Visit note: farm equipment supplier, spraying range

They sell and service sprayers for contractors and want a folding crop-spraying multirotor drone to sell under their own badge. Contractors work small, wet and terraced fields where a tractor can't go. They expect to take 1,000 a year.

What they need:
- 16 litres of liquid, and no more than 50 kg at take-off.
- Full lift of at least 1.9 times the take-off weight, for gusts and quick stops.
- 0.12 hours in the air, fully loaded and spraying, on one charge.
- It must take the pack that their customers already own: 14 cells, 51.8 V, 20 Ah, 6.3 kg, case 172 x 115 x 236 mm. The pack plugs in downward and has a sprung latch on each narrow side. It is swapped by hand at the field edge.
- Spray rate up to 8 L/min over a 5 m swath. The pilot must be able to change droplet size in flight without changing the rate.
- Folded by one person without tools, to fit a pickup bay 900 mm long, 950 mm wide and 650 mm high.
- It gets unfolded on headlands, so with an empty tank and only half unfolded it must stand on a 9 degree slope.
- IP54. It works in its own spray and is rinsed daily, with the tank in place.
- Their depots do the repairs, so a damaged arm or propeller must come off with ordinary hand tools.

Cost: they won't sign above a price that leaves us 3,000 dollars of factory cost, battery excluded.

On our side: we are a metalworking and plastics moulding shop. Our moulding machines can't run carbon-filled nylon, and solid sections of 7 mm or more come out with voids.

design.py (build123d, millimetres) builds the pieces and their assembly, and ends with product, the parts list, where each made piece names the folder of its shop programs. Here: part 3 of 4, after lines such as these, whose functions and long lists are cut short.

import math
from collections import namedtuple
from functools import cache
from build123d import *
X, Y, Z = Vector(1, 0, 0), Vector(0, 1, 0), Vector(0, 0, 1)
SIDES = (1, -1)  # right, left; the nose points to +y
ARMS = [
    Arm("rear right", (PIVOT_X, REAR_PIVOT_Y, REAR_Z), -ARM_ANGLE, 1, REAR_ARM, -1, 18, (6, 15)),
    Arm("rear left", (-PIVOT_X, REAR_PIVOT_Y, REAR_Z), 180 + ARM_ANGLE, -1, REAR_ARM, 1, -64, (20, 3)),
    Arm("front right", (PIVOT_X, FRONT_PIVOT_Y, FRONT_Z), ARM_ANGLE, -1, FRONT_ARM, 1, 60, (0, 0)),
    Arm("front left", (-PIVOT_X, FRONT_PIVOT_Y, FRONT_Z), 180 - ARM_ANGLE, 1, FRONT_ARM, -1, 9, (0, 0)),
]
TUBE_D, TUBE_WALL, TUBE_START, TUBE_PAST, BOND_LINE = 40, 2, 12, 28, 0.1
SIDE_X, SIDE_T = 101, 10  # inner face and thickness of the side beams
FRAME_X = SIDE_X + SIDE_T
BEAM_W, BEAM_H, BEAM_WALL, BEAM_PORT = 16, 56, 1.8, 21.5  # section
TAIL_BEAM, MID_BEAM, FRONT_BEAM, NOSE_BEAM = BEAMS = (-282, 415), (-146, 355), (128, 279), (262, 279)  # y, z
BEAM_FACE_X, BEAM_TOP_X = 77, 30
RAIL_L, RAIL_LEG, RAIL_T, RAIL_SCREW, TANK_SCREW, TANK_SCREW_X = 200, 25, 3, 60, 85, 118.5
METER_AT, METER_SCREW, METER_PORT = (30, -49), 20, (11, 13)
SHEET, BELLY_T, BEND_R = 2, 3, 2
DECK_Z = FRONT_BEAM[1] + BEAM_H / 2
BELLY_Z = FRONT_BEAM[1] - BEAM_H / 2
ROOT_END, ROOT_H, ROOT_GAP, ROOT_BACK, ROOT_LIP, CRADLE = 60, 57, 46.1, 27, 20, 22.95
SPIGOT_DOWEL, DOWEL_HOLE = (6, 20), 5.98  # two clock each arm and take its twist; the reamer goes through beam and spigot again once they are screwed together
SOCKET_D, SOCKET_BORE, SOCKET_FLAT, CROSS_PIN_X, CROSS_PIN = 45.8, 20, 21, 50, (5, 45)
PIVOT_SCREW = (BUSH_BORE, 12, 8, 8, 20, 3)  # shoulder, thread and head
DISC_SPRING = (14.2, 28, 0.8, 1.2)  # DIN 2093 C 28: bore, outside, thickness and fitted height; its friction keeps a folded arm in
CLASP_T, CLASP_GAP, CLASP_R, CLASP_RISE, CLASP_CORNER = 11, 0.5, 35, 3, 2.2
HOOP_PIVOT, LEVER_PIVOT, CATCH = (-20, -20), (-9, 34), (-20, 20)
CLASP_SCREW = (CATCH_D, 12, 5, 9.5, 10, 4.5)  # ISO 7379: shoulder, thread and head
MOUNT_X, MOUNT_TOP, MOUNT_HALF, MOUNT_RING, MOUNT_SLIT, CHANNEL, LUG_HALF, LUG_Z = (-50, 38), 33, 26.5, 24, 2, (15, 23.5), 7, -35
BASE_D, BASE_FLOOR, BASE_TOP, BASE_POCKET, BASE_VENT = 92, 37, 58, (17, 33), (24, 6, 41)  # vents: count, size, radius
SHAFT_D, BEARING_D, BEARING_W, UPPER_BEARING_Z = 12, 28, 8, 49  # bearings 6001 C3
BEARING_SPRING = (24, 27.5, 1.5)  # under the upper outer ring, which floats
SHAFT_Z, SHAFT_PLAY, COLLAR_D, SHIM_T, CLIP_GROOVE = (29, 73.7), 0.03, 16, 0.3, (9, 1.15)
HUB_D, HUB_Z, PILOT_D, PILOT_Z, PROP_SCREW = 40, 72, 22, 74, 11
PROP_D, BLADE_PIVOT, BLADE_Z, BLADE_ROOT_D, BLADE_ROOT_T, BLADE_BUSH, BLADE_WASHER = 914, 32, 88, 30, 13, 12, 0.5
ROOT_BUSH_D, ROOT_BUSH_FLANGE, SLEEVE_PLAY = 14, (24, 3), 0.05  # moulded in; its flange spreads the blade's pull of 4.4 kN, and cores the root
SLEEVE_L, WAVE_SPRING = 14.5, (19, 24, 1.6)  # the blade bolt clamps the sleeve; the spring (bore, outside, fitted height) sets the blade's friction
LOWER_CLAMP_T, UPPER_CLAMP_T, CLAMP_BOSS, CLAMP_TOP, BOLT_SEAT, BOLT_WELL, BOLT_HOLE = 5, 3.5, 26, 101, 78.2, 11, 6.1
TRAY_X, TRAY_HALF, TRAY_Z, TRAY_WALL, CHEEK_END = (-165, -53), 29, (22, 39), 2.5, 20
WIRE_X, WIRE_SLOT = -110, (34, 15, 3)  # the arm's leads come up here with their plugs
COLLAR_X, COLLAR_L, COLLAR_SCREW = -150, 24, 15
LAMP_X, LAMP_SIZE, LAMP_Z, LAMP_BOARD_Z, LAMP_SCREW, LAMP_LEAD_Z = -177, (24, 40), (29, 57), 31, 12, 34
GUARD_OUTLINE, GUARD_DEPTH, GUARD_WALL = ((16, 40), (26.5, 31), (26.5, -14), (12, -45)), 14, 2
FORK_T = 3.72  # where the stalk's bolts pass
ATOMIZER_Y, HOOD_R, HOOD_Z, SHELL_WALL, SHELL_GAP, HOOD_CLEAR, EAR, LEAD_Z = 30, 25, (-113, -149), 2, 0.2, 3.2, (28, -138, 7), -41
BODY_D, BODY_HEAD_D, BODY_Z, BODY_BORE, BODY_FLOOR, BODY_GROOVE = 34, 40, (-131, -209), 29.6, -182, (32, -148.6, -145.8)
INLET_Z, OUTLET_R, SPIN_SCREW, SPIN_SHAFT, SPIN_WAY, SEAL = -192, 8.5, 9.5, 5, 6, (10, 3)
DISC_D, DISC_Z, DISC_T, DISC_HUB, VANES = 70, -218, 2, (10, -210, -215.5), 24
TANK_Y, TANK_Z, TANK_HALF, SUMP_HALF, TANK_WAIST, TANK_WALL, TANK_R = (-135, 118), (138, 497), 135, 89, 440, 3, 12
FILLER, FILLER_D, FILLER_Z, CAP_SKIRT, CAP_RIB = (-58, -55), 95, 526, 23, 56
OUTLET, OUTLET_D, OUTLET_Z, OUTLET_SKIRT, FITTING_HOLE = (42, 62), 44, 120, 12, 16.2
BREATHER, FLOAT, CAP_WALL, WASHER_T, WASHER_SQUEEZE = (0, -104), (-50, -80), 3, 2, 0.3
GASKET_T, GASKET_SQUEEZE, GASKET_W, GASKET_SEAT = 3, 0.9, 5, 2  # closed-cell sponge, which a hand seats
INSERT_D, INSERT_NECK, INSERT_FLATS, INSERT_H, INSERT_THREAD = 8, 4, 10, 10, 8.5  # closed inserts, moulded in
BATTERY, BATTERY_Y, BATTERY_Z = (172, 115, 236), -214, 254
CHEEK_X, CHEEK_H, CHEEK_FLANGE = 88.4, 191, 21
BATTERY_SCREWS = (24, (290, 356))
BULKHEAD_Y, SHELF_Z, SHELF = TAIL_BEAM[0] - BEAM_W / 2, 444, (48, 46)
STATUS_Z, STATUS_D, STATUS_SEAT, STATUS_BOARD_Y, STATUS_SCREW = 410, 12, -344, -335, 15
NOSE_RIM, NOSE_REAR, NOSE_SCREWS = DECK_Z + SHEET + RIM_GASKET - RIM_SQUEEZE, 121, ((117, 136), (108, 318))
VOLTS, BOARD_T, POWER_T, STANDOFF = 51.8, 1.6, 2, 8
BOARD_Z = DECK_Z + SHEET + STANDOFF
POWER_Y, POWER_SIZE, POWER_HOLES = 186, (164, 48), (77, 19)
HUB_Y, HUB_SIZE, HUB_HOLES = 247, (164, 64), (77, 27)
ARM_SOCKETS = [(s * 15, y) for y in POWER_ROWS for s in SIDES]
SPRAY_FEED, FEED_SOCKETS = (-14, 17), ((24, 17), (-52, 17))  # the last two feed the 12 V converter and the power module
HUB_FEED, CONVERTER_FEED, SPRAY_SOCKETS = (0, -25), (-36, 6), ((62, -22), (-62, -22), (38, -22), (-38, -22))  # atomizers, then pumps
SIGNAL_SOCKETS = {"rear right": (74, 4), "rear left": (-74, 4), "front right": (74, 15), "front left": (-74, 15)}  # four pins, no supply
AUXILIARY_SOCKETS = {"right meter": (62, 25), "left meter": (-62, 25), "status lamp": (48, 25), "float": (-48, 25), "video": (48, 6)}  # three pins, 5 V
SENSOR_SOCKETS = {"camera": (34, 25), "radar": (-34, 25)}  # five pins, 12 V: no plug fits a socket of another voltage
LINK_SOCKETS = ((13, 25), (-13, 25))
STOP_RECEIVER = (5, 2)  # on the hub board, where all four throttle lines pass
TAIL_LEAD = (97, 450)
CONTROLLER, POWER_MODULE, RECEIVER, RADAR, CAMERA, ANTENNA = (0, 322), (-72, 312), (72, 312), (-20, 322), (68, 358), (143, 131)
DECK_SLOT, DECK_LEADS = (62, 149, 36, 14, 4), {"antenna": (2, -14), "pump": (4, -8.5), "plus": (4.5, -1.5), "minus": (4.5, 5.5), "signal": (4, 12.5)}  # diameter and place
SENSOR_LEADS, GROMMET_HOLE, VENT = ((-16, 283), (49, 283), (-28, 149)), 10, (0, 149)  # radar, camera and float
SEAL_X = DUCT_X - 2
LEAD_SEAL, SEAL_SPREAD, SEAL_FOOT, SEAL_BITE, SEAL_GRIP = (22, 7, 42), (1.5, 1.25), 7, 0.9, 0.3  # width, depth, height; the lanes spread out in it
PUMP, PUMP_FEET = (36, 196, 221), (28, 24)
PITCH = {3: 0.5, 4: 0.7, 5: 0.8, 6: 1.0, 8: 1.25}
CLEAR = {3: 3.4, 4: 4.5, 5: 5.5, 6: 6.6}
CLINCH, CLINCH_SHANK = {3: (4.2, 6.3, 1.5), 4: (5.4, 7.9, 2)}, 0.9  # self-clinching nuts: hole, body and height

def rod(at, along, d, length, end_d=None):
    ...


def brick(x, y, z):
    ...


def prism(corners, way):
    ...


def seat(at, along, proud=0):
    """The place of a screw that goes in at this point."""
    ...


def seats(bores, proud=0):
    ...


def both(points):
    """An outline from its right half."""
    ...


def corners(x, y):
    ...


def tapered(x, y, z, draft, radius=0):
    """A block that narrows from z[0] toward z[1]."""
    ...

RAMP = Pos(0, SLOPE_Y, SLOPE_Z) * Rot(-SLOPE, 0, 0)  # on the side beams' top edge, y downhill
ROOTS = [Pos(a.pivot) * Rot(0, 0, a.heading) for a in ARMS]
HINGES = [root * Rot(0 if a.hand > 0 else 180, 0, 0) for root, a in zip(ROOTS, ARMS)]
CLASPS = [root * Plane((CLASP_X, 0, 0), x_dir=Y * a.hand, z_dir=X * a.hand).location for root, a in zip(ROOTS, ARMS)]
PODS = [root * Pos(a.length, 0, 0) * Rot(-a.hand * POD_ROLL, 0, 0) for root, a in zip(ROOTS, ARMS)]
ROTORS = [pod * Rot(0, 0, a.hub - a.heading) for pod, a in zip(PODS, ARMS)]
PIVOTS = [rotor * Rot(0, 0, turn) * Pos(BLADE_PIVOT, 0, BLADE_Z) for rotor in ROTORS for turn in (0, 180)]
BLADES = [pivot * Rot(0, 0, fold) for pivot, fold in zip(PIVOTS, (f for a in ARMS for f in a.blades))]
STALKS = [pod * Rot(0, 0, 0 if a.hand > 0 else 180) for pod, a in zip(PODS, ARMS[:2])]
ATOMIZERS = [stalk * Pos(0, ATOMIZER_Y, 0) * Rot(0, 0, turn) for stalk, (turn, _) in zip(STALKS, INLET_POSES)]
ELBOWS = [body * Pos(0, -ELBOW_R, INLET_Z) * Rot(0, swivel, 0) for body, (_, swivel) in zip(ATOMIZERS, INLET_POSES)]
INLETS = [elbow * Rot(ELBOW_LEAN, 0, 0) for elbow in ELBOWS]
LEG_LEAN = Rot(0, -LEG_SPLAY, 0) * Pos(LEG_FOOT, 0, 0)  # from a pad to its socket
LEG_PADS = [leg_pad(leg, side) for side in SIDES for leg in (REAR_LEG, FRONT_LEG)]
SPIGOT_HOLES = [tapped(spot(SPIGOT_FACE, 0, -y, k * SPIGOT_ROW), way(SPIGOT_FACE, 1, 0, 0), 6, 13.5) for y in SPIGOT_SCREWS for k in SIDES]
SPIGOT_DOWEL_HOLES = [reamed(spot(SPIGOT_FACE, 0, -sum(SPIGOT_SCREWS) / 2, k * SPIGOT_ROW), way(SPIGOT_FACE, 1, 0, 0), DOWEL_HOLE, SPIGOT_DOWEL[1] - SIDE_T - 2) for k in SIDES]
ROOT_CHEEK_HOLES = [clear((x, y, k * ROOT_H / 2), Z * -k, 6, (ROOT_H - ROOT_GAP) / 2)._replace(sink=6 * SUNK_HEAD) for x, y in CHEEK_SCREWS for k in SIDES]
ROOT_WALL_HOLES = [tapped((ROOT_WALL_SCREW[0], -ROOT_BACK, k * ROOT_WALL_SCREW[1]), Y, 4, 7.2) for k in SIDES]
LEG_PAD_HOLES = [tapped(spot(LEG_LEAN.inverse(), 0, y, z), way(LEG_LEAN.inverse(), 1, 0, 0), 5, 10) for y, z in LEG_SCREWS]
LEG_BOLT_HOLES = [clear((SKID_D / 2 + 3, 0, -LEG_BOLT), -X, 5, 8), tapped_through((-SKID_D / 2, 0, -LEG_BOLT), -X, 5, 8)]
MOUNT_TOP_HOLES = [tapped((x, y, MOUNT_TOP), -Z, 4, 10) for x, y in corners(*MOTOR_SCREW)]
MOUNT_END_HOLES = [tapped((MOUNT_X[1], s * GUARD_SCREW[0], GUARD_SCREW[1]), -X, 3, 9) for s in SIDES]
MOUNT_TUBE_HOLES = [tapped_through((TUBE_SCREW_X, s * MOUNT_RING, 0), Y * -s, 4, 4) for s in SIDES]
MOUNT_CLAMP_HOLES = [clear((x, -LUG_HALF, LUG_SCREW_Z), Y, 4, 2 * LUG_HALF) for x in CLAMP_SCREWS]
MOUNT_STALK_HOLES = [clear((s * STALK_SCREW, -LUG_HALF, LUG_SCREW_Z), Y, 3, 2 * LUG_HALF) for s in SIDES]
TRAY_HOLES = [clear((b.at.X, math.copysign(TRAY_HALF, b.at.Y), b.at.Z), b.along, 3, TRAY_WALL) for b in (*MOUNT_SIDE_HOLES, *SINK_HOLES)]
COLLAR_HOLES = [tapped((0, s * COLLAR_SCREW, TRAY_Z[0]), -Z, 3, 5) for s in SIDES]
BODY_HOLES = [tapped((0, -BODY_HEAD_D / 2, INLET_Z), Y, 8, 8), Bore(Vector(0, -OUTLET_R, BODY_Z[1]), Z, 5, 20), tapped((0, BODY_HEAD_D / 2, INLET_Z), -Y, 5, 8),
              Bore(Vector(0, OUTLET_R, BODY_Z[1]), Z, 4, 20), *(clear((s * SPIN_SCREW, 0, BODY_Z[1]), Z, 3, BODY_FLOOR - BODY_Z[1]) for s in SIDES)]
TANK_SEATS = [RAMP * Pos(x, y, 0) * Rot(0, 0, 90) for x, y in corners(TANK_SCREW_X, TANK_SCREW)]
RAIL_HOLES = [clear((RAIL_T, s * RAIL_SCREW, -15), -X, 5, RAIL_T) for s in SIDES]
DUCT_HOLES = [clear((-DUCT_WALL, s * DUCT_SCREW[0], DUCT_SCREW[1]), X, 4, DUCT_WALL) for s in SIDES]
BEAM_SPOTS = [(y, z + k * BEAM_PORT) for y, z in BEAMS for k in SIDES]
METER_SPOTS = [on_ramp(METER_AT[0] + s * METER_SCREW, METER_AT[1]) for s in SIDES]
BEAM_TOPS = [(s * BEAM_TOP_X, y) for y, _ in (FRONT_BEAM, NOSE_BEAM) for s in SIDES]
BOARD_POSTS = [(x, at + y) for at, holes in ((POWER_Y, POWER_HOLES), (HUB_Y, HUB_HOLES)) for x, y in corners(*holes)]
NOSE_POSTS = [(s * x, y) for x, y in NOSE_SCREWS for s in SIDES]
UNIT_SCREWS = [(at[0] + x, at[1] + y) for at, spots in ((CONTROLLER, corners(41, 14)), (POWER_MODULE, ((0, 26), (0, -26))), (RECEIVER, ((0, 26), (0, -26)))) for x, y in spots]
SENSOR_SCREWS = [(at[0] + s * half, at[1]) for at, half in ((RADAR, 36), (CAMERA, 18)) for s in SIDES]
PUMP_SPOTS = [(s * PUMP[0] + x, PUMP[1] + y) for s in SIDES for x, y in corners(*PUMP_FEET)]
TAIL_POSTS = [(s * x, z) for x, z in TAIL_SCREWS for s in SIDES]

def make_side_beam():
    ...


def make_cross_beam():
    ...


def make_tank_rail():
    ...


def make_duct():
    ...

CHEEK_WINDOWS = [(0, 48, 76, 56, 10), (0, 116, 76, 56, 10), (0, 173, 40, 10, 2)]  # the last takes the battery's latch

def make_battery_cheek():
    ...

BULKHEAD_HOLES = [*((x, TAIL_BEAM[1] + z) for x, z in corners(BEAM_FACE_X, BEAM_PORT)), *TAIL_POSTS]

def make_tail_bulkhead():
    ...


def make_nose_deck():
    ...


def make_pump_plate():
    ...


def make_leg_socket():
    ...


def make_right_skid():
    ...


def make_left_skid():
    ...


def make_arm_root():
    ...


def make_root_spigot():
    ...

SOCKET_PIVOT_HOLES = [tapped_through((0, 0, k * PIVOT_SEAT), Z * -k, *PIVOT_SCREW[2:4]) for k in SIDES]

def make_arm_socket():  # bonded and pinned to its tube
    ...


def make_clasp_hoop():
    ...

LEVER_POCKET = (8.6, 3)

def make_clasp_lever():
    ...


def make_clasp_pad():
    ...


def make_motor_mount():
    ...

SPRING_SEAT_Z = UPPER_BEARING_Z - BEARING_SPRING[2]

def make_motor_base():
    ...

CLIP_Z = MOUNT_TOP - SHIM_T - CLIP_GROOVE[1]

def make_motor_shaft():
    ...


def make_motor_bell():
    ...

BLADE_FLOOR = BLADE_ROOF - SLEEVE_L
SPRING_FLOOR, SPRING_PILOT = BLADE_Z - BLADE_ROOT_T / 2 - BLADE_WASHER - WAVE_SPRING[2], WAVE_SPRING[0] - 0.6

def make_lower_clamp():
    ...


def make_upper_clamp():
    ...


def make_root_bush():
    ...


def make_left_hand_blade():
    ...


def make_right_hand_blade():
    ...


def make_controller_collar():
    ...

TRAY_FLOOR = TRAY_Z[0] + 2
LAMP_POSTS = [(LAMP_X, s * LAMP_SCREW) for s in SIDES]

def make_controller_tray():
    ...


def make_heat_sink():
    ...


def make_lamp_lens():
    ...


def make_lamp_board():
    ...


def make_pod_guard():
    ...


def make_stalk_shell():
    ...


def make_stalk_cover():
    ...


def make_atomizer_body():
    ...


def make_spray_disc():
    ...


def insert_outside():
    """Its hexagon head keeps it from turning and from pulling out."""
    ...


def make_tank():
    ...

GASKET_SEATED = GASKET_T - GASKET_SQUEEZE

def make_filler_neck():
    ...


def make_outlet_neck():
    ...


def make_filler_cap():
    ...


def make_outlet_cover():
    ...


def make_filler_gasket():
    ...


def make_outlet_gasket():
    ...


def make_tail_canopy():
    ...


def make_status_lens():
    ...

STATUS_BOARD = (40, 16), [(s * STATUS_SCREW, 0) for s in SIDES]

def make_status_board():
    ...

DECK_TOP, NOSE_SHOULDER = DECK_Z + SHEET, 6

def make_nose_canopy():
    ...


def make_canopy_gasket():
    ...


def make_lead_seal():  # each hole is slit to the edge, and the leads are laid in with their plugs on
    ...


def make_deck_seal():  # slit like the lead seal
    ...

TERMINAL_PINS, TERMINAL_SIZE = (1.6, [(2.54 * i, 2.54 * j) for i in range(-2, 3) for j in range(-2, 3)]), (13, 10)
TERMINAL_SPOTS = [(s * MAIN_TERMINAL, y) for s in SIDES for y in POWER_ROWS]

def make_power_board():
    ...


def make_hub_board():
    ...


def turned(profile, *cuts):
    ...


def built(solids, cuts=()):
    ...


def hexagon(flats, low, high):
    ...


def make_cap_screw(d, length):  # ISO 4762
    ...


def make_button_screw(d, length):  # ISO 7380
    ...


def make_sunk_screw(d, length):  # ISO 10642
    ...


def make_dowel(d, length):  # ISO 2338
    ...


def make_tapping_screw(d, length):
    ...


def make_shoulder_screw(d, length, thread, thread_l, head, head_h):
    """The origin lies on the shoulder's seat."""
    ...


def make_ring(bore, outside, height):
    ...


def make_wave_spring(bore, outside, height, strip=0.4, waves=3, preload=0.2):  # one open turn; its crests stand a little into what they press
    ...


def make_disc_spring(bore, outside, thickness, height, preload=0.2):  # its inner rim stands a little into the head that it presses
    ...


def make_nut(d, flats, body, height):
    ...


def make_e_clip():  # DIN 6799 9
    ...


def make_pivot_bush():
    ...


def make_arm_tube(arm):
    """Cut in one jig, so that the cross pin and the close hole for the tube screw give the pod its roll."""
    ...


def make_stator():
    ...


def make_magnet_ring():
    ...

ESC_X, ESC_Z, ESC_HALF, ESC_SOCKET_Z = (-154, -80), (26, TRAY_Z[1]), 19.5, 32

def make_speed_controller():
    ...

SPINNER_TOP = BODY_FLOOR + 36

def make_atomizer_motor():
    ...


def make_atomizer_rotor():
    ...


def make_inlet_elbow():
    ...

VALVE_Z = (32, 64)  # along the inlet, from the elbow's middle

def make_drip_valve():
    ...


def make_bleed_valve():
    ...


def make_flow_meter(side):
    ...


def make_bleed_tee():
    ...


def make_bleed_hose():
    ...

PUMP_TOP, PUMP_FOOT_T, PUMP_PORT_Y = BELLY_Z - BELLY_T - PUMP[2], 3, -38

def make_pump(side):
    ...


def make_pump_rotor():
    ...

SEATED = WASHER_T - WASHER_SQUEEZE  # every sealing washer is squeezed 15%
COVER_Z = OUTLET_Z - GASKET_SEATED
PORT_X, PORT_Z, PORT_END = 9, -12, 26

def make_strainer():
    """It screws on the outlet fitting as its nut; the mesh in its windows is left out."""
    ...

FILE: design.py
def make_outlet_fitting():
    return built([rod((0, 0, -21), Z, 28, 21), rod((0, 0, 0), Z, 16, 15), *(rod((s * PORT_X, 0, PORT_Z), Y, 17, PORT_END) for s in SIDES)],
                 [rod((0, 0, -18), Z, 11, 34), rod((0, 0, -18), Z, 20, 12), *(rod((s * PORT_X, y, PORT_Z), Y, d, PORT_END) for s in SIDES for y, d in ((1, 8), (PORT_END - 12, 12)))])


def make_level_float():
    return turned([(0, -20), (6, -20), (6, TANK_WALL + SEATED), (11, TANK_WALL + SEATED), (11, 9), (4, 9), (4, 12), (12, 12), (12, 34), (4, 34), (4, 50), (0, 50)])


def make_float_nut():
    return built([hexagon(26, -14, -3), rod((0, 0, -3), Z, 32, 3)], [rod((0, 0, -14), Z, 12, 14)])


def make_breather():
    return turned([(3, -11), (6, -11), (6, SEATED), (11, SEATED), (11, 4), (9, 4), (9, 22), (11, 24), (11, 27), (7, 34), (4, 46), (2, 54), (0, 54), (0, 23), (3, 23)], rod((-12, 0, 19), X, 3, 24))


def make_tank_insert():
    return built([insert_outside()], [rod((0, 0, 0), Z, 5, INSERT_THREAD)])


SOCKET_TOP, BATTERY_TOP, MAIN_Z = 424, BATTERY_Z + BATTERY[2], 399
BLADE_SPOTS = [(s * 11, MID_BEAM[0]) for s in SIDES]


def release_slide():
    return prism([(-30, BATTERY_Y - 25 + y, BATTERY_TOP + z) for y, z in both([(5, 0), (9, -5)])], X * 72)


def make_battery():
    (w, d, _), y = BATTERY, BATTERY_Y
    latch_z = BATTERY_Z - SHEET + CHEEK_WINDOWS[2][1] + CHEEK_WINDOWS[2][3] / 2 - 0.5
    with BuildPart() as battery:
        add(tapered((-w / 2, w / 2), (y - d / 2, y + d / 2), (BATTERY_Z, BATTERY_TOP), 0, 3))
        chamfer(battery.edges().group_by(Axis.Z)[0], 2.5)
        add(brick((-45, 45), (y, MID_BEAM[0] + 7), (SOCKET_TOP + 1, BATTERY_TOP)))
        for x, blade_y in BLADE_SPOTS:
            add(brick((x - 9, x + 9), (blade_y - 2, blade_y + 2), (SOCKET_TOP - 13, SOCKET_TOP + 1)))
        for x, end in corners(BEAM_FACE_X, d / 2):  # guide grooves
            add(brick((x - 5.5, x + 5.5), (y + end - 3, y + end + 3), (BATTERY_Z, 445)), mode=Mode.SUBTRACT)
        for s in SIDES:  # sprung latches
            add(prism([(s * w / 2, y - 15, latch_z), (s * CHEEK_X, y - 15, latch_z), (s * w / 2, y - 15, latch_z - 7)], Y * 30))
        for x, along in corners(w / 2, BATTERY_SCREWS[0]):  # the case's sunk screws
            for z in BATTERY_SCREWS[1]:
                well = seat((x, y + along, z), X * -math.copysign(1, x), -2)
                add(well * rod((0, 0, 0), Z, 7, 2), mode=Mode.SUBTRACT)
                add(well * rod((0, 0, 0), Z, 5.6, 1.7, 3.5))
        add(tapered((-84, -42), (y - 30, y + 30), (BATTERY_TOP, BATTERY_TOP + 10), 30, 14))  # switch and charge gauge
        add(release_slide(), mode=Mode.SUBTRACT)
        with BuildSketch(Plane.XZ.offset(-y)):  # carrying handle
            SlotArc(Edge.make_three_point_arc((-46, BATTERY_TOP + 1), (6, BATTERY_TOP + 18), (58, BATTERY_TOP + 1)), 4)
        extrude(amount=9, both=True)
    return battery.part


def make_battery_release():
    return built([tapered((-40, 52), (BATTERY_Y - 40, BATTERY_Y - 10), (BATTERY_TOP, BATTERY_TOP + 8), 10, 8), release_slide()])


def make_battery_socket():
    y, foot = MID_BEAM[0], MID_BEAM[1] + BEAM_H / 2
    return built([brick((-37, 37), (y - 7.5, y + 7.5), (foot, foot + 4)), brick((-22, 22), (y - 7.5, y + 7.5), (foot, SOCKET_TOP))],
                 [*(rod((s * BEAM_TOP_X, y, foot), Z, CLEAR[4], 4) for s in SIDES), *(brick((x - 9, x + 9), (y - 2, y + 2), (SOCKET_TOP - 15, SOCKET_TOP)) for x, _ in BLADE_SPOTS)])


def make_module(width, depth, height, screws, fins=0):
    """A sealed electronics case that stands 2.5 mm proud on lugs 4 mm thick."""
    span = lambda at, outward: (at - 4, at + 4) if not outward else (at - math.copysign(8, at), at + math.copysign(4, at))
    lugs = [brick(span(x, bool(x)), span(y, not x), (0, 4)) for x, y in screws]
    grooves = [brick((x - 1.5, x + 1.5), (-depth / 2 + 12, depth / 2), (height - 4, height)) for x in ((k - (fins - 1) / 2) * 6 for k in range(fins))]
    return built([tapered((-width / 2, width / 2), (-depth / 2, depth / 2), (2.5, height), 0, 3), *lugs], [*(rod((x, y, 0), Z, CLEAR[3], 4) for x, y in screws), *grooves])


def make_camera():
    return built([make_module(26, 26, 26, [(s * 18, 0) for s in SIDES]), rod((0, 12, 19), Y, 13, 12)])


def make_satellite_receiver():
    return turned([(0, 0), (19, 0), (19, 8), (14, 12), (0, 13)])


def make_antenna():
    return turned([(0, -8), (3.175, -8), (3.175, 0), (5.5, 0), (5.5, 27), (4.5, 29), (0, 29)])


def make_grommet(lead):
    bore, r = (lead - SEAL_GRIP) / 2, GROMMET_HOLE / 2
    return turned([(bore, -1.5), (r + 1.5, -1.5), (r + 1.5, 0), (r, 0), (r, SHEET), (r + 1.5, SHEET), (r + 1.5, SHEET + 1.5), (bore, SHEET + 1.5)])


def make_vent():
    r = GROMMET_HOLE / 2
    return turned([(0, -4), (r + 2, -4), (r + 2, 0), (r, 0), (r, SHEET), (r + 0.6, SHEET), (r - 0.3, SHEET + 3), (r - 1.5, SHEET + 3), (r - 1.5, -2), (0, -2)])


def make_clinch_nut(d):
    hole, body, height = CLINCH[d]
    return turned([(d / 2, -CLINCH_SHANK), (hole / 2, -CLINCH_SHANK), (hole / 2, 0), (body / 2, 0), (body / 2, height), (d / 2, height)])


def make_main_terminal():
    half, height = TERMINAL_SIZE[0] / 2, TERMINAL_SIZE[1]
    return built([brick((-half, half), (-half, half), (0, height))], [rod((0, 0, 1), Z, 6, height)])


def make_cable_lug():
    return built([rod((0, 0, 0), Z, 12, 1.5), brick((0, 10), (-4, 4), (0, 1.5)), rod((8, 0, 4), X, 9, 12)], [rod((0, 0, 0), Z, 6.4, 2)])


def make_stop_receiver():  # a small board with its shield and a spring antenna
    return built([brick((-14, 14), (-9, 9), (0, 1)), brick((-13, 5), (-8, 8), (0, 3.5)), rod((10, 0, 0), Z, 5, 23)])


# Connectors: width, depth, height of the socket, height of the mated pair
XT90, XT60, XT30, MICRO_FIT, GH3, GH4, GH5, GH15 = (21, 10.6, 18, 29), (15.5, 8.1, 16, 24), (10.2, 5.2, 10, 16), (12.6, 7.4, 10, 18), (7, 4.2, 4.2, 7), (8.2, 4.2, 4.2, 7), (9.5, 4.2, 4.2, 7), (22, 4.2, 4.2, 7)
JWPF, PHASES, SEALED = (13, 7, 11, 20), (22, 8, 14, 22), (12, 7, 8, 14)


def plug_nose(kind, grip=0):
    """One corner is cut off, so that it goes in one way only."""
    x, y, top = kind[0] / 2 - 0.8 + grip, kind[1] / 2 - 0.7 + grip, kind[2]
    return prism([(-x, -y, top), (x, -y, top), (x, 0, top), (x - y, y, top), (-x, y, top)], Z * -0.6 * top)

def make_socket(kind):
    return built([brick((-kind[0] / 2, kind[0] / 2), (-kind[1] / 2, kind[1] / 2), (0, kind[2]))], [plug_nose(kind)])


def make_plug(kind):
    return built([brick((-kind[0] / 2, kind[0] / 2), (-kind[1] / 2, kind[1] / 2), kind[2:]), plug_nose(kind, 0.02)])


# ================================================================ Assembly
PLACES = {}
HERE, FLIP = Location(), Rot(180, 0, 0)
SIDE_BEAMS = [Plane((x, 0, 0), x_dir=Y, z_dir=X).location for x in (SIDE_X, -FRAME_X)]
RAMPS = [RAMP * Rot(0, 0, 90 - 90 * s) for s in SIDES]
CHEEKS = [Plane((s * CHEEK_X, BATTERY_Y, BATTERY_Z - SHEET), x_dir=Y * -s, z_dir=X * -s).location for s in SIDES]
BULKHEAD = Plane((0, BULKHEAD_Y, 0), x_dir=X, z_dir=-Y).location
ROOT_WALLS = [root * seat((b.at.X, a.hand * b.at.Y, b.at.Z), Y * a.hand) for root, a in zip(ROOTS, ARMS) for b in ROOT_WALL_HOLES]
GUARDS = [pod * Plane((MOUNT_X[1], 0, 0), x_dir=Y, z_dir=X).location for pod in PODS]
METERS = [RAMP * Pos(s * FRAME_X, *METER_AT) for s in SIDES]
TEES = [meter * Pos(s * METER_PORT[0], 40, METER_PORT[1]) for meter, s in zip(METERS, SIDES)]
BLEEDS = [Pos(tee.position.X, 62, 114) for tee in TEES]
PUMPS = [Pos(s * PUMP[0], *PUMP[1:]) for s in SIDES]
POWER, HUB = Pos(0, POWER_Y, BOARD_Z + POWER_T), Pos(0, HUB_Y, BOARD_Z + BOARD_T)
TERMINALS = [POWER * Pos(x, y) * Rot(0, 0, 0 if x > 0 else 180) for x, y in TERMINAL_SPOTS]
ARM_PLUGS, FEED_PLUGS = [POWER * Pos(*at) for at in ARM_SOCKETS], [*(POWER * Pos(*at) for at in FEED_SOCKETS), HUB * Pos(*CONVERTER_FEED)]
HUB_PLUGS = [POWER * Pos(*SPRAY_FEED), HUB * Pos(*HUB_FEED)]
POD_POWER, POD_SIGNAL = Pos(WIRE_X + 5, 0, ESC_SOCKET_Z) * FLIP, Pos(WIRE_X - 11, 0, ESC_SOCKET_Z) * Rot(0, 0, 90) * FLIP
POD_PHASES, POD_LAMP = (Plane((x, 0, z), x_dir=Y, z_dir=out).location for x, z, out in ((ESC_X[1], 30, X), (ESC_X[0], LAMP_LEAD_Z, -X)))
SPINNER_PLUG = Pos(0, ATOMIZER_Y - 4, SPINNER_TOP)
SPRAY_PLUGS, LINK_PLUGS = ([HUB * Pos(*at) for at in spots] for spots in (SPRAY_SOCKETS, LINK_SOCKETS))
SIGNAL_PLUGS, AUXILIARY_PLUGS, SENSOR_PLUGS = ([HUB * Pos(*at) for at in spots.values()] for spots in (SIGNAL_SOCKETS, AUXILIARY_SOCKETS, SENSOR_SOCKETS))
SATELLITE = Pos(0, BULKHEAD_Y - 25, SHELF_Z)
OUTLET_FITTING = Pos(*OUTLET, COVER_Z - CAP_WALL - SEATED)
UNDER_DECK = [Pos(*at, DECK_Z) * Rot(0, 180, 0) for at in (RADAR, CAMERA)]


def place(name, shape, places):
    PLACES[name] = list(places)
    return [at * shape for at in PLACES[name]]


def each(frames, *places):
    return [frame * at for frame in frames for at in places]


def sideways(spots, x, outward):
    """Screws through both side beams, with their heads at x."""
    return [seat((s * x, y, z), X * s * outward) for s in SIDES for y, z in spots]


def downward(spots, z, sign=-1):
    return [seat((*at, z), Z * sign) for at in spots]


if __name__ == "__main__":
    assembly = Compound(children=[
        *place("Side beam", make_side_beam(), SIDE_BEAMS),  # Side beam
        *place("Cross beam", make_cross_beam(), [Pos(0, y, z) for y, z in BEAMS]),  # Cross beam
        *place("Beam screw, thread lock", make_button_screw(6, 25), sideways(BEAM_SPOTS, FRAME_X, -1)),  # Beam screw, thread lock
        *place("Root spigot", make_root_spigot(), HINGES),  # Root spigot
        *place("Spigot screw, thread lock", make_button_screw(6, 22), each(HINGES, *seats(SPIGOT_HOLES, SIDE_T))),  # Spigot screw, thread lock
        *place("Spigot dowel", make_dowel(*SPIGOT_DOWEL), each(HINGES, *seats(SPIGOT_DOWEL_HOLES, SIDE_T - SPIGOT_DOWEL[1]))),  # Spigot dowel
        *place("Tank rail", make_tank_rail(), each(RAMPS, Pos(FRAME_X, 0, 0))),  # Tank rail
        *place("Rail screw, thread lock", make_button_screw(5, 10), each(PLACES["Tank rail"], *seats(RAIL_HOLES))),  # Rail screw, thread lock
        *place("Wiring duct", make_duct(), each(RAMPS, Pos(SIDE_X, 0, 0))),  # Wiring duct
        *place("Duct screw, thread lock", make_button_screw(4, 8), each(PLACES["Wiring duct"], *seats(DUCT_HOLES))),  # Duct screw, thread lock
        *place("Battery cheek", make_battery_cheek(), CHEEKS),  # Battery cheek
        *place("Cheek screw, thread lock", make_button_screw(4, 8), [seat((x, y + k * (BEAM_W / 2 + SHEET), z + dz), Y * -k) for (y, z), k in zip(BEAMS, SIDES) for x, dz in corners(BEAM_FACE_X, BEAM_PORT)]),  # Cheek screw, thread lock
        *place("Battery socket", make_battery_socket(), [HERE]),  # Battery socket
        *place("Socket screw, thread lock", make_button_screw(4, 16), downward([(s * BEAM_TOP_X, MID_BEAM[0]) for s in SIDES], MID_BEAM[1] + BEAM_H / 2 + 4)),  # Socket screw, thread lock
        *place("Battery", make_battery(), [HERE]),  # Battery
        *place("Battery release", make_battery_release(), [HERE]),  # Battery release
        *place("Leg socket", make_leg_socket(), each(LEG_PADS, LEG_LEAN)),  # Leg socket
        *place("Leg screw, thread lock", make_button_screw(5, 18), each(PLACES["Leg socket"], *seats(LEG_PAD_HOLES, SIDE_T))),  # Leg screw, thread lock
        *place("Leg bolt, thread lock", make_button_screw(5, 30), each(PLACES["Leg socket"], *seats(LEG_BOLT_HOLES[:1]))),  # Leg bolt, thread lock
        *place("Right skid", make_right_skid(), [HERE]),  # Right skid
        *place("Left skid", make_left_skid(), [HERE]),  # Left skid

        *place("Arm root", make_arm_root(), HINGES),  # Arm root
        *place("Root screw, thread lock", make_sunk_screw(6, 20), each(HINGES, *seats(ROOT_CHEEK_HOLES))),  # Root screw, thread lock
        *place("Root wall washer", make_ring(4.3, 12, 1), ROOT_WALLS[::2]),  # Root wall washer
        *place("Root wall screw, thread lock", make_button_screw(4, 6), [at * Pos(0, 0, 1 - k % 2) for k, at in enumerate(ROOT_WALLS)]),  # Root wall screw, thread lock
        *place("Pivot bush", make_pivot_bush(), each(HINGES, Pos(0, 0, ROOT_GAP / 2), FLIP * Pos(0, 0, ROOT_GAP / 2))),  # Pivot bush
        *place("Pivot screw", make_shoulder_screw(*PIVOT_SCREW), each(HINGES, *seats(SOCKET_PIVOT_HOLES))),  # Pivot screw
        *place("Pivot disc spring", make_disc_spring(*DISC_SPRING), each(HINGES, Pos(0, 0, ROOT_H / 2), FLIP * Pos(0, 0, ROOT_H / 2))),  # Pivot disc spring
        *place("Arm socket", make_arm_socket(), HINGES),  # Arm socket
        *place("Cross pin", make_dowel(*CROSS_PIN), each(HINGES, seat((CROSS_PIN_X, -CROSS_PIN[1] / 2, 0), -Y))),  # Cross pin
        *place("Rear right arm tube", make_arm_tube(ARMS[0]), [ROOTS[0]]),  # Rear right arm tube
        *place("Rear left arm tube", make_arm_tube(ARMS[1]), [ROOTS[1]]),  # Rear left arm tube
        *place("Front right arm tube", make_arm_tube(ARMS[2]), [ROOTS[2]]),  # Front right arm tube
        *place("Front left arm tube", make_arm_tube(ARMS[3]), [ROOTS[3]]),  # Front left arm tube
        *place("Clasp hoop", make_clasp_hoop(), CLASPS),  # Clasp hoop
        *place("Clasp pad", make_clasp_pad(), CLASPS),  # Clasp pad
        *place("Clasp lever", make_clasp_lever(), CLASPS),  # Clasp lever
        *place("Hoop screw", make_shoulder_screw(*CLASP_SCREW), [root * seat((ROOT_END, a.hand * HOOP_PIVOT[0], HOOP_PIVOT[1]), -X) for root, a in zip(ROOTS, ARMS)]),  # Hoop screw
        *place("Catch pin", make_shoulder_screw(*CLASP_SCREW), [root * seat((ROOT_END, a.hand * CATCH[0], CATCH[1]), -X) for root, a in zip(ROOTS, ARMS)]),  # Catch pin
        *place("Lever screw", make_shoulder_screw(5, 3, 4, 5, 8, 2.3), each(CLASPS, Pos(*LEVER_PIVOT, 0))),  # Lever screw
        *place("Lever wave washer", make_wave_spring(5.2, 8, 0.5, 0.15), each(CLASPS, Pos(*LEVER_PIVOT, CLASP_T / 2 - LEVER_POCKET[1] + 0.5) * FLIP)),  # Lever wave washer

        *place("Motor mount", make_motor_mount(), PODS),  # Motor mount
        *place("Clamp screw", make_cap_screw(4, 20), each(PODS, *seats(MOUNT_CLAMP_HOLES))),  # Clamp screw
        *place("Clamp nut", make_nut(4, 7, 3.2, 5), each(PODS, *(seat(b.at + Y * 2 * LUG_HALF, -Y) for b in MOUNT_CLAMP_HOLES))),  # Clamp nut
        *place("Tube screw, thread lock", make_button_screw(4, 8), each(PODS, *seats(MOUNT_TUBE_HOLES))),  # Tube screw, thread lock
        *place("Motor base", make_motor_base(), PODS),  # Motor base
        *place("Motor screw, thread lock", make_cap_screw(4, 12), each(PODS, *seats(MOUNT_TOP_HOLES, BASE_FLOOR - MOUNT_TOP))),  # Motor screw, thread lock
        *place("Bearing outer ring", make_ring(17.2, BEARING_D, BEARING_W), each(PODS, Pos(0, 0, MOUNT_TOP), Pos(0, 0, UPPER_BEARING_Z))),  # Bearing outer ring
        *place("Bearing inner ring", make_ring(SHAFT_D, 17.1, BEARING_W), PLACES["Bearing outer ring"]),  # Bearing inner ring
        *place("Bearing wave spring", make_wave_spring(*BEARING_SPRING), each(PODS, Pos(0, 0, SPRING_SEAT_Z))),  # Bearing wave spring
        *place("Motor shaft", make_motor_shaft(), ROTORS),  # Motor shaft
        *place("Shaft shim", make_ring(SHAFT_D + 0.1, 16, SHIM_T), each(ROTORS, Pos(0, 0, MOUNT_TOP - SHIM_T))),  # Shaft shim
        *place("Shaft clip", make_e_clip(), each(ROTORS, Pos(0, 0, CLIP_Z))),  # Shaft clip
        *place("Motor stator", make_stator(), PODS),  # Motor stator
        *place("Motor magnet ring", make_magnet_ring(), ROTORS),  # Motor magnet ring
        *place("Motor bell", make_motor_bell(), ROTORS),  # Motor bell
        *place("Bell washer", make_ring(6.4, 18, 1.6), each(ROTORS, Pos(0, 0, PILOT_Z))),  # Bell washer
        *place("Bell screw, thread lock", make_button_screw(6, 12), each(ROTORS, Pos(0, 0, PILOT_Z + 1.6))),  # Bell screw, thread lock
        *place("Lower propeller clamp", make_lower_clamp(), ROTORS),  # Lower propeller clamp
        *place("Upper propeller clamp", make_upper_clamp(), ROTORS),  # Upper propeller clamp
        *place("Propeller screw, thread lock", make_cap_screw(4, 12), each(ROTORS, *downward(corners(PROP_SCREW, PROP_SCREW), HUB_Z + LOWER_CLAMP_T))),  # Propeller screw, thread lock
        *place("Blade bolt, thread lock", make_cap_screw(6, 25), each(PIVOTS, seat((0, 0, BOLT_SEAT - BLADE_Z), Z))),  # Blade bolt, thread lock
        *place("Blade bush", make_ring(6.05, BLADE_BUSH - SLEEVE_PLAY, SLEEVE_L), each(PIVOTS, Pos(0, 0, BLADE_FLOOR - BLADE_Z))),  # Blade bush
        *place("Blade wave spring", make_wave_spring(*WAVE_SPRING), each(PIVOTS, Pos(0, 0, SPRING_FLOOR - BLADE_Z))),  # Blade wave spring
        *place("Blade washer", make_ring(BLADE_BUSH + 0.2, 24, BLADE_WASHER), each(PIVOTS, Pos(0, 0, -BLADE_ROOT_T / 2 - BLADE_WASHER), Pos(0, 0, BLADE_ROOT_T / 2))),  # Blade washer
        *place("Blade root bush", make_root_bush(), BLADES),  # Blade root bush
        *place("CW propeller blade", make_left_hand_blade(), [*BLADES[:2], *BLADES[6:]]),  # CW propeller blade
        *place("CCW propeller blade", make_right_hand_blade(), BLADES[2:6]),  # CCW propeller blade
        *place("Controller collar", make_controller_collar(), each(PODS, Pos(COLLAR_X, 0, 0))),  # Controller collar
        *place("Collar screw, thread lock", make_button_screw(3, 6), each(PLACES["Controller collar"], *seats(COLLAR_HOLES, TRAY_FLOOR - TRAY_Z[0]))),  # Collar screw, thread lock
        *place("Controller tray", make_controller_tray(), PODS),  # Controller tray
        *place("Tray screw, thread lock", make_button_screw(3, 8), each(PODS, *seats(TRAY_HOLES, -0.04))),  # Tray screw, thread lock
        *place("Heat sink", make_heat_sink(), PODS),  # Heat sink
        *place("Speed controller", make_speed_controller(), PODS),  # Speed controller
        *place("Pod power socket", make_socket(XT90), each(PODS, POD_POWER)),  # Pod power socket
        *place("Pod power plug", make_plug(XT90), each(PODS, POD_POWER)),  # Pod power plug
        *place("Pod signal socket", make_socket(JWPF), each(PODS, POD_SIGNAL)),  # Pod signal socket
        *place("Pod signal plug", make_plug(JWPF), each(PODS, POD_SIGNAL)),  # Pod signal plug
        *place("Phase socket", make_socket(PHASES), each(PODS, POD_PHASES)),  # Phase socket
        *place("Phase plug", make_plug(PHASES), each(PODS, POD_PHASES)),  # Phase plug
        *place("Lamp socket", make_socket(GH4), each(PODS, POD_LAMP)),  # Lamp socket
        *place("Lamp plug", make_plug(GH4), each(PODS, POD_LAMP)),  # Lamp plug
        *place("Lamp board", make_lamp_board(), each(PODS, Pos(LAMP_X, 0, LAMP_BOARD_Z))),  # Lamp board
        *place("Red lamp lens", make_lamp_lens(), PODS[:2]),  # Red lamp lens
        *place("Green lamp lens", make_lamp_lens(), PODS[2:]),  # Green lamp lens
        *place("Lamp screw", make_tapping_screw(2.9, 19), each(PODS, *downward(LAMP_POSTS, TRAY_Z[0], 1))),  # Lamp screw
        *place("Pod guard", make_pod_guard(), GUARDS),  # Pod guard
        *place("Guard screw, nylon patch", make_cap_screw(3, 10), each(PODS, *seats(MOUNT_END_HOLES, GUARD_WALL))),  # Guard screw, nylon patch

        *place("Stalk shell", make_stalk_shell(), STALKS),  # Stalk shell
        *place("Stalk cover", make_stalk_cover(), STALKS),  # Stalk cover
        *place("Hood screw", make_tapping_screw(2.9, 13), each(STALKS, *(seat((EAR[2], ATOMIZER_Y + s * EAR[0], EAR[1]), -X) for s in SIDES))),  # Hood screw
        *place("Stalk bolt", make_cap_screw(3, 30), each(STALKS, *seats(MOUNT_STALK_HOLES, FORK_T + 0.5))),  # Stalk bolt
        *place("Stalk washer", make_ring(3.2, 7, 0.5), each(STALKS, *(seat((b.at.X, s * (LUG_HALF + FORK_T), b.at.Z), Y * -s) for s in SIDES for b in MOUNT_STALK_HOLES))),  # Stalk washer
        *place("Stalk nut", make_nut(3, 5.5, 2.4, 4), each(STALKS, *(seat(b.at + Y * (2 * LUG_HALF + FORK_T + 0.5), -Y) for b in MOUNT_STALK_HOLES))),  # Stalk nut
        *place("Atomizer body", make_atomizer_body(), ATOMIZERS),  # Atomizer body
        *place("Atomizer motor", make_atomizer_motor(), ATOMIZERS),  # Atomizer motor
        *place("Atomizer motor rotor", make_atomizer_rotor(), ATOMIZERS),  # Atomizer motor rotor
        *place("Atomizer socket", make_socket(SEALED), each(STALKS, SPINNER_PLUG)),  # Atomizer socket
        *place("Atomizer plug", make_plug(SEALED), each(STALKS, SPINNER_PLUG)),  # Atomizer plug
        *place("Atomizer screw, thread lock", make_button_screw(3, 30), each(ATOMIZERS, *seats(BODY_HOLES[-2:]))),  # Atomizer screw, thread lock
        *place("Shaft seal", make_ring(SPIN_SHAFT, SEAL[0] + 0.2, SEAL[1]), each(ATOMIZERS, Pos(0, 0, BODY_FLOOR - SEAL[1]))),  # Shaft seal
        *place("Spray disc", make_spray_disc(), ATOMIZERS),  # Spray disc
        *place("Disc screw, thread lock", make_button_screw(3, 8), each(ATOMIZERS, seat((0, 0, DISC_Z), Z))),  # Disc screw, thread lock
        *place("Port plug, thread lock", make_cap_screw(5, 6), each(ATOMIZERS, *seats(BODY_HOLES[2:3]))),  # Port plug, thread lock
        *place("Inlet elbow", make_inlet_elbow(), ELBOWS),  # Inlet elbow
        *place("Inlet hose", make_ring(5, 8, VALVE_Z[0] + 5), each(INLETS, Pos(0, 0, 4))),  # Inlet hose
        *place("Anti-drip valve", make_drip_valve(), INLETS),  # Anti-drip valve

        *place("Tank", make_tank(), [HERE]),  # Tank
        *place("Filler neck", make_filler_neck(), [Pos(*FILLER, TANK_Z[1])]),  # Filler neck
        *place("Outlet neck", make_outlet_neck(), [Pos(*OUTLET, TANK_Z[0]) * FLIP]),  # Outlet neck
        *place("Tank insert", make_tank_insert(), TANK_SEATS),  # Tank insert
        *place("Tank screw, thread lock", make_cap_screw(5, 10), each(TANK_SEATS, seat((0, 0, -RAIL_T), Z))),  # Tank screw, thread lock
        *place("Filler gasket", make_filler_gasket(), [Pos(*FILLER, FILLER_Z - GASKET_SQUEEZE)]),  # Filler gasket
        *place("Filler cap", make_filler_cap(), [Pos(*FILLER, FILLER_Z + GASKET_SEATED)]),  # Filler cap
        *place("Breather valve", make_breather(), [Pos(*BREATHER, TANK_Z[1])]),  # Breather valve
        *place("Breather nut", make_nut(12, 17, 6, 6), [Pos(*BREATHER, TANK_Z[1] - TANK_WALL) * FLIP]),  # Breather nut
        *place("Level float", make_level_float(), [Pos(*FLOAT, TANK_Z[0])]),  # Level float
        *place("Float nut", make_float_nut(), PLACES["Level float"]),  # Float nut
        *place("Strainer", make_strainer(), [Pos(*OUTLET, COVER_Z)]),  # Strainer
        *place("Outlet gasket", make_outlet_gasket(), [Pos(*OUTLET, COVER_Z)]),  # Outlet gasket
        *place("Outlet cover", make_outlet_cover(), [Pos(*OUTLET, COVER_Z) * FLIP]),  # Outlet cover
        *place("Outlet fitting", make_outlet_fitting(), [OUTLET_FITTING]),  # Outlet fitting
        *place("Outlet washer", make_ring(16, 28, WASHER_T), [OUTLET_FITTING]),  # Outlet washer
        *place("Tank washer", make_ring(12, 22, WASHER_T), [Pos(*FLOAT, TANK_Z[0] + TANK_WALL), Pos(*BREATHER, TANK_Z[1])]),  # Tank washer
        *place("Pump plate", make_pump_plate(), [Pos(0, 0, BELLY_Z - BELLY_T)]),  # Pump plate
        *place("Pump plate screw, thread lock", make_button_screw(4, 16), downward(BEAM_TOPS, BELLY_Z - BELLY_T, 1)),  # Pump plate screw, thread lock
        *place("Right pump", make_pump(1), PUMPS[:1]),  # Right pump
        *place("Left pump", make_pump(-1), PUMPS[1:]),  # Left pump
        *place("Right pump rotor", make_pump_rotor(), PUMPS[:1]),  # Right pump rotor
        *place("Left pump rotor", make_pump_rotor(), PUMPS[1:]),  # Left pump rotor
        *place("Pump screw, thread lock", make_button_screw(4, 8), downward(PUMP_SPOTS, BELLY_Z - BELLY_T - PUMP_FOOT_T, 1)),  # Pump screw, thread lock
        *place("Pump nut", make_clinch_nut(4), downward(PUMP_SPOTS, BELLY_Z)),  # Pump nut
        *place("Right flow meter", make_flow_meter(1), METERS[:1]),  # Right flow meter
        *place("Left flow meter", make_flow_meter(-1), METERS[1:]),  # Left flow meter
        *place("Meter screw, thread lock", make_button_screw(4, 8), sideways(METER_SPOTS, FRAME_X + 2.5, -1)),  # Meter screw, thread lock
        *place("Bleed tee", make_bleed_tee(), TEES),  # Bleed tee
        *place("Bleed hose", make_bleed_hose(), [HERE, Pos(-2 * BLEEDS[0].position.X, 0, 0)]),  # Bleed hose
        *place("Bleed valve", make_bleed_valve(), BLEEDS),  # Bleed valve

        *place("Tail bulkhead", make_tail_bulkhead(), [BULKHEAD]),  # Tail bulkhead
        *place("Bulkhead screw, thread lock", make_button_screw(4, 8), each([BULKHEAD], *downward(BULKHEAD_HOLES[:4], SHEET))),  # Bulkhead screw, thread lock
        *place("Grommet", make_grommet(3), [BULKHEAD * Pos(s * TAIL_LEAD[0], TAIL_LEAD[1], 0) for s in SIDES]),  # Grommet
        *place("Satellite receiver", make_satellite_receiver(), [SATELLITE]),  # Satellite receiver
        *place("Tail canopy", make_tail_canopy(), [HERE]),  # Tail canopy
        *place("Tail screw", make_tapping_screw(4.2, 13), each([BULKHEAD], *downward(TAIL_POSTS, 0, 1))),  # Tail screw
        *place("Status lens", make_status_lens(), [seat((0, STATUS_SEAT, STATUS_Z), Y)]),  # Status lens
        *place("Status board", make_status_board(), [Pos(0, STATUS_BOARD_Y + BOARD_T, STATUS_Z) * Rot(90, 0, 0)]),  # Status board
        *place("Status screw", make_tapping_screw(2.9, 9.5), each(PLACES["Status board"], *downward(STATUS_BOARD[1], 0, 1))),  # Status screw
        *place("Nose deck", make_nose_deck(), [Pos(0, 0, DECK_Z)]),  # Nose deck
        *place("Deck screw, thread lock", make_button_screw(4, 16), downward(BEAM_TOPS, DECK_TOP)),  # Deck screw, thread lock
        *place("Nose canopy", make_nose_canopy(), [HERE]),  # Nose canopy
        *place("Nose screw", make_shoulder_screw(5, NOSE_SHOULDER, 4, 4, 8, 2.3), downward(NOSE_POSTS, DECK_Z + CLINCH_SHANK)),  # Nose screw
        *place("Board post", make_ring(3, CLINCH[3][0], SHEET + STANDOFF), downward(BOARD_POSTS, DECK_Z)),  # Board post
        *place("Deck nut", make_clinch_nut(3), [*downward(UNIT_SCREWS, DECK_Z, 1), *downward(SENSOR_SCREWS, DECK_TOP)]),  # Deck nut
        *place("Canopy nut", make_clinch_nut(4), downward(NOSE_POSTS, DECK_Z, 1)),  # Canopy nut
        *place("Canopy gasket", make_canopy_gasket(), [Pos(0, 0, DECK_TOP)]),  # Canopy gasket
        *place("Lead seal", make_lead_seal(), [Pos(s * SEAL_X, NOSE_REAR + 2, NOSE_RIM) * Rot(0, 0, 90 - 90 * s) for s in SIDES]),  # Lead seal
        *place("Deck seal", make_deck_seal(), [Pos(s * DECK_SLOT[0], DECK_SLOT[1], DECK_TOP) * Rot(0, 0, 90 - 90 * s) for s in SIDES]),  # Deck seal
        *place("Sensor grommet", make_grommet(4), downward(SENSOR_LEADS, DECK_Z)),  # Sensor grommet
        *place("Bay vent", make_vent(), [Pos(*VENT, DECK_Z)]),  # Bay vent
        *place("Board screw, thread lock", make_button_screw(3, 6), [*downward(BOARD_POSTS[:4], BOARD_Z + POWER_T), *downward(BOARD_POSTS[4:], BOARD_Z + BOARD_T)]),  # Board screw, thread lock
        *place("Power board", make_power_board(), [Pos(0, POWER_Y, BOARD_Z)]),  # Power board
        *place("Hub board", make_hub_board(), [Pos(0, HUB_Y, BOARD_Z)]),  # Hub board
        *place("Main terminal", make_main_terminal(), TERMINALS),  # Main terminal
        *place("Stop receiver", make_stop_receiver(), [HUB * Pos(*STOP_RECEIVER)]),  # Stop receiver

        *place("Main lug", make_cable_lug(), each(TERMINALS, Pos(0, 0, TERMINAL_SIZE[1]))),  # Main lug
        *place("Terminal screw, thread lock", make_button_screw(6, 8), each(TERMINALS, Pos(0, 0, TERMINAL_SIZE[1] + 1.5))),  # Terminal screw, thread lock
        *place("Arm power socket", make_socket(XT90), ARM_PLUGS),  # Arm power socket
        *place("Arm power plug", make_plug(XT90), ARM_PLUGS),  # Arm power plug
        *place("Hub feed socket", make_socket(XT60), HUB_PLUGS),  # Hub feed socket
        *place("Hub feed plug", make_plug(XT60), HUB_PLUGS),  # Hub feed plug
        *place("Feed socket", make_socket(XT30), FEED_PLUGS),  # Feed socket
        *place("Feed plug", make_plug(XT30), FEED_PLUGS),  # Feed plug
        *place("Spray socket", make_socket(MICRO_FIT), SPRAY_PLUGS),  # Spray socket
        *place("Spray plug", make_plug(MICRO_FIT), SPRAY_PLUGS),  # Spray plug
        *place("Signal socket", make_socket(GH4), SIGNAL_PLUGS),  # Signal socket
        *place("Signal plug", make_plug(GH4), SIGNAL_PLUGS),  # Signal plug
        *place("Auxiliary socket", make_socket(GH3), AUXILIARY_PLUGS),  # Auxiliary socket
        *place("Auxiliary plug", make_plug(GH3), AUXILIARY_PLUGS),  # Auxiliary plug
        *place("Sensor socket", make_socket(GH5), SENSOR_PLUGS),  # Sensor socket
        *place("Sensor plug", make_plug(GH5), SENSOR_PLUGS),  # Sensor plug
        *place("Link socket", make_socket(GH15), LINK_PLUGS),  # Link socket
        *place("Link plug", make_plug(GH15), LINK_PLUGS),  # Link plug
        *place("Flight controller", make_module(72, 44, 20, corners(41, 14), 10), [Pos(*CONTROLLER, DECK_TOP)]),  # Flight controller
        *place("Power module", make_module(34, 42, 16, ((0, 26), (0, -26)), 4), [Pos(*POWER_MODULE, DECK_TOP)]),  # Power module
        *place("Radio receiver", make_module(30, 42, 18, ((0, 26), (0, -26))), [Pos(*RECEIVER, DECK_TOP)]),  # Radio receiver
        *place("Module screw, nylon patch", make_button_screw(3, 8), downward(UNIT_SCREWS, DECK_TOP + 4)),  # Module screw, nylon patch
        *place("Terrain radar", make_module(62, 52, 18, ((36, 0), (-36, 0))), UNDER_DECK[:1]),  # Terrain radar
        *place("Camera", make_camera(), UNDER_DECK[1:]),  # Camera
        *place("Sensor screw, nylon patch", make_button_screw(3, 8), downward(SENSOR_SCREWS, DECK_Z - 4, 1)),  # Sensor screw, nylon patch
        *place("Antenna", make_antenna(), [Pos(s * ANTENNA[0], ANTENNA[1], DECK_TOP) for s in SIDES]),  # Antenna
        *place("Antenna nut", make_nut(6.35, 8, 2, 2), each(PLACES["Antenna"], Pos(0, 0, -SHEET - 2))),  # Antenna nut
    ])

    BLACK, ORANGE, MILKY, RED, DARK, STEEL = "#161616 plastic", "#ee4f22 plastic", "#e9ece4 plastic", "#c8142c anodised aluminium", "#1a1a1c anodised aluminium", "stainless steel"
    AL, AL_SHEET, NYLON, PBT = "aluminium 6061-T6", "aluminium 5052-H32", "PA6-GF30", "PBT-GF30"

    def made(name, material, finish, folder=None, **more):
        return {name: {"folder": folder or name.lower().replace(" ", "_"), "material": material, "finish": finish, **more}}

    def unit(name, what, finish, material, grams=None, **more):
        return {name: {"bought": what, "finish": finish, "material": material, **({"grams": grams} if grams else {}), **more}}

    def standard(size, *names):
        return {name: {"bought": size, "finish": STEEL} for name in names}

    def thread(male, d, start, end, pitch=None):
        return {"male": male, "d": d, "pitch": pitch or PITCH[d], "from": list(start), "to": list(end)}

    def shoulder_screw(name, d, length, size, thread_l, lock="thread lock", strong=False):
        grade, finish, material = ("12.9, zinc flake", "zinc steel", "alloy steel 42CrMo4") if strong else ("A2-70", STEEL, "stainless steel 304")
        return unit(name, f"shoulder screw {d} x {length}, M{size}, {grade}, {lock}", finish, material, threads=[thread(True, size, (0, 0, 0), (0, 0, -thread_l))])

    def connector(name, what, finish, grams):
        return {**unit(f"{name} socket", f"{what} socket", finish, "PA6", grams), **unit(f"{name} plug", f"{what} keyed plug", finish, "PA6", grams)}

    MOTOR, SPINNER = "frameless outrunner motor 9620, 36 slots, 42 magnets, 100 rpm/V, 52 V 1600 W, sensorless", "brushless atomizer motor 2836 with driver, 52 V 360 W, IP55"
    PUMP_UNIT, PACK = "diaphragm pump with brushless motor and driver, 52 V 60 W, 5 L/min, push-in ports", "lithium polymer battery 14S 51.8 V 20 Ah, 200 A and 500 A for 10 s, with protection, thermistor, fuse and anti-spark switch"  # its cells lie in a hard case
    pieces = {
        **made("Side beam", AL, DARK), **made("Cross beam", "aluminium 6063-T6", DARK), **made("Root spigot", AL, DARK), **made("Tank rail", "aluminium 6063-T6", DARK),
        **made("Wiring duct", "aluminium 6063-T6", DARK), **made("Battery cheek", AL_SHEET, DARK), **made("Leg socket", AL, DARK), **made("Right skid", AL, DARK), **made("Left skid", AL, DARK),
        **made("Arm root", AL, DARK), **made("Arm socket", AL, DARK), **made("Clasp hoop", AL, RED), **made("Clasp lever", AL, RED), **made("Clasp pad", "rubber EPDM", "black rubber"),
        **made("Motor mount", AL, DARK), **made("Motor base", AL, DARK), **made("Motor shaft", "stainless steel 303", STEEL), **made("Motor bell", AL, DARK),
        **made("Lower propeller clamp", AL, DARK), **made("Upper propeller clamp", AL, DARK),
        **made("CW propeller blade", PBT, "#262628 plastic"), **made("CCW propeller blade", PBT, "#262628 plastic"), **made("Blade root bush", "brass C360", "brass"),
        **made("Controller collar", "aluminium 6063-T6", DARK), **made("Controller tray", NYLON, BLACK), **made("Heat sink", "aluminium A380", "#1a1a1c paint"),
        **made("Lamp board", "FR4", "white plastic"), **made("Red lamp lens", "PC", "#ff3838 plastic", "lamp_lens"), **made("Green lamp lens", "PC", "#30f08a plastic", "lamp_lens"),
        **made("Pod guard", "ASA", "#e8621e plastic"), **made("Stalk shell", NYLON, BLACK), **made("Stalk cover", NYLON, BLACK), **made("Atomizer body", AL, DARK),
        **made("Spray disc", "acetal (POM)", BLACK),
        **made("Tank", "HDPE", MILKY), **made("Filler neck", "HDPE", MILKY), **made("Outlet neck", "HDPE", MILKY),
        **made("Filler cap", "PP", "#2a1618 plastic"), **made("Outlet cover", "PP", BLACK),
        **made("Filler gasket", "foam", "black rubber"), **made("Outlet gasket", "foam", "black rubber"), **made("Pump plate", AL_SHEET, DARK),
        **made("Tail bulkhead", AL_SHEET, DARK), **made("Tail canopy", "ASA", ORANGE), **made("Nose canopy", "ASA", ORANGE), **made("Status lens", "PC", "#ffb030 plastic"),
        **made("Status board", "FR4", "#1f6b35 plastic"), **made("Nose deck", AL_SHEET, DARK), **made("Canopy gasket", "foam", "black rubber"),
        **made("Lead seal", "rubber EPDM", "black rubber"), **made("Deck seal", "rubber EPDM", "black rubber"), **made("Power board", "FR4", "#1f6b35 plastic"), **made("Hub board", "FR4", "#1f6b35 plastic"),

        **standard("ISO7380 M6x25", "Beam screw, thread lock"), **standard("ISO7380 M6x22", "Spigot screw, thread lock"), **standard("ISO2338 6x20", "Spigot dowel"),
        **standard("ISO10642 M6x20", "Root screw, thread lock"), **standard("ISO7380 M4x6", "Root wall screw, thread lock"), **standard("ISO7380 M6x12", "Bell screw, thread lock"),
        **standard("ISO7380 M5x10", "Rail screw, thread lock"), **standard("ISO7380 M5x18", "Leg screw, thread lock"), **standard("ISO7380 M5x30", "Leg bolt, thread lock"), **standard("ISO4762 M5x10", "Tank screw, thread lock"),
        **standard("ISO7380 M6x8", "Terminal screw, thread lock"), **standard("ISO7380 M4x16", "Socket screw, thread lock", "Pump plate screw, thread lock", "Deck screw, thread lock"),
        **standard("ISO7380 M4x8", "Duct screw, thread lock", "Cheek screw, thread lock", "Tube screw, thread lock", "Pump screw, thread lock",
                   "Meter screw, thread lock", "Bulkhead screw, thread lock"),
        **shoulder_screw("Nose screw", 5, NOSE_SHOULDER, 4, 4, "nylon patch"),
        **standard("ISO7380 M3x6", "Collar screw, thread lock", "Board screw, thread lock"),
        **standard("ISO7380 M3x8", "Tray screw, thread lock", "Disc screw, thread lock", "Module screw, nylon patch", "Sensor screw, nylon patch"), **standard("ISO7380 M3x30", "Atomizer screw, thread lock"),
        **standard("ISO4762 M4x20", "Clamp screw"), **standard("ISO4762 M4x12", "Motor screw, thread lock", "Propeller screw, thread lock"),
        **standard("ISO4762 M6x25", "Blade bolt, thread lock"), **standard("ISO4762 M3x10", "Guard screw, nylon patch"),
        **standard("ISO4762 M3x30", "Stalk bolt"), **standard("ISO4762 M5x6", "Port plug, thread lock"), **standard("ISO2338 5x45", "Cross pin"), **standard("ISO10511 M4", "Clamp nut"), **standard("ISO10511 M3", "Stalk nut"),
        **standard("TAPPING 2.9x19", "Lamp screw"), **standard("TAPPING 2.9x13", "Hood screw"), **standard("TAPPING 2.9x9.5", "Status screw"), **standard("TAPPING 4.2x13", "Tail screw"),
        **standard("DIN6799 9", "Shaft clip"), **standard("BEARING 6001, C3", "Bearing outer ring", "Bearing inner ring"),  # sealed on both sides
        **shoulder_screw("Pivot screw", *PIVOT_SCREW[:4], strong=True), **shoulder_screw("Hoop screw", *CLASP_SCREW[:4], strong=True),
        **shoulder_screw("Catch pin", *CLASP_SCREW[:4], strong=True), **shoulder_screw("Lever screw", 5, 3, 4, 5),
        **unit("Lever wave washer", "wave washer 5.2 x 8, 0.7 free", STEEL, "stainless spring steel 301", flexible=True),
        **unit("Pivot bush", "flanged bronze plain bearing 14 x 16 x 7, flange 20 x 2", "bronze", "phosphor bronze"), **unit("Root wall washer", "washer ISO 7093 M4", STEEL, "stainless steel 304"),
        **unit("Pivot disc spring", "disc spring DIN 2093 C 28 x 14.2 x 0.8, 1.8 free, 700 N at 1.2", "blackened steel", "stainless spring steel 301", flexible=True),
        **unit("Bearing wave spring", "single-turn wave spring 24 x 27.5, 2.8 free, 40 N at 1.5", STEEL, "stainless spring steel 301", flexible=True),
        **unit("Shaft shim", "shim DIN 988 12 x 16 x 0.3", STEEL, "stainless steel 304"),
        **unit("Bell washer", "washer ISO 7093 M6", STEEL, "stainless steel 304"), **unit("Blade bush", "hardened spacer sleeve 6 x 12 x 14.5", STEEL, "stainless steel 420"),
        **unit("Blade washer", "PTFE washer 12.2 x 24 x 0.5", BLACK, "PTFE"), **standard("ISO7089 M3", "Stalk washer"),
        **unit("Blade wave spring", "single-turn wave spring 19 x 24, 2.4 free, 67 N at 1.6", STEEL, "stainless spring steel 301", flexible=True),
        **{name: tube for a in ARMS for name, tube in unit(f"{a.name.capitalize()} arm tube", f"carbon fibre tube 40 x 36, cut to {a.length + TUBE_PAST - TUBE_START}, slotted and drilled for the {a.name} arm",
                                                          "#202022 plastic", "carbon fibre", round(0.37 * (a.length + TUBE_PAST - TUBE_START))).items()},
        **unit("Motor stator", MOTOR, "copper", "electrical steel M270-35A", 480), **unit("Motor magnet ring", MOTOR, STEEL, "mild steel S235", 150),
        **unit("Speed controller", "potted FOC speed controller 14S 120 A, 150 A for 10 s, CAN and PWM, stops without PWM, with 5 V lamp output", BLACK, "FR4", 85),
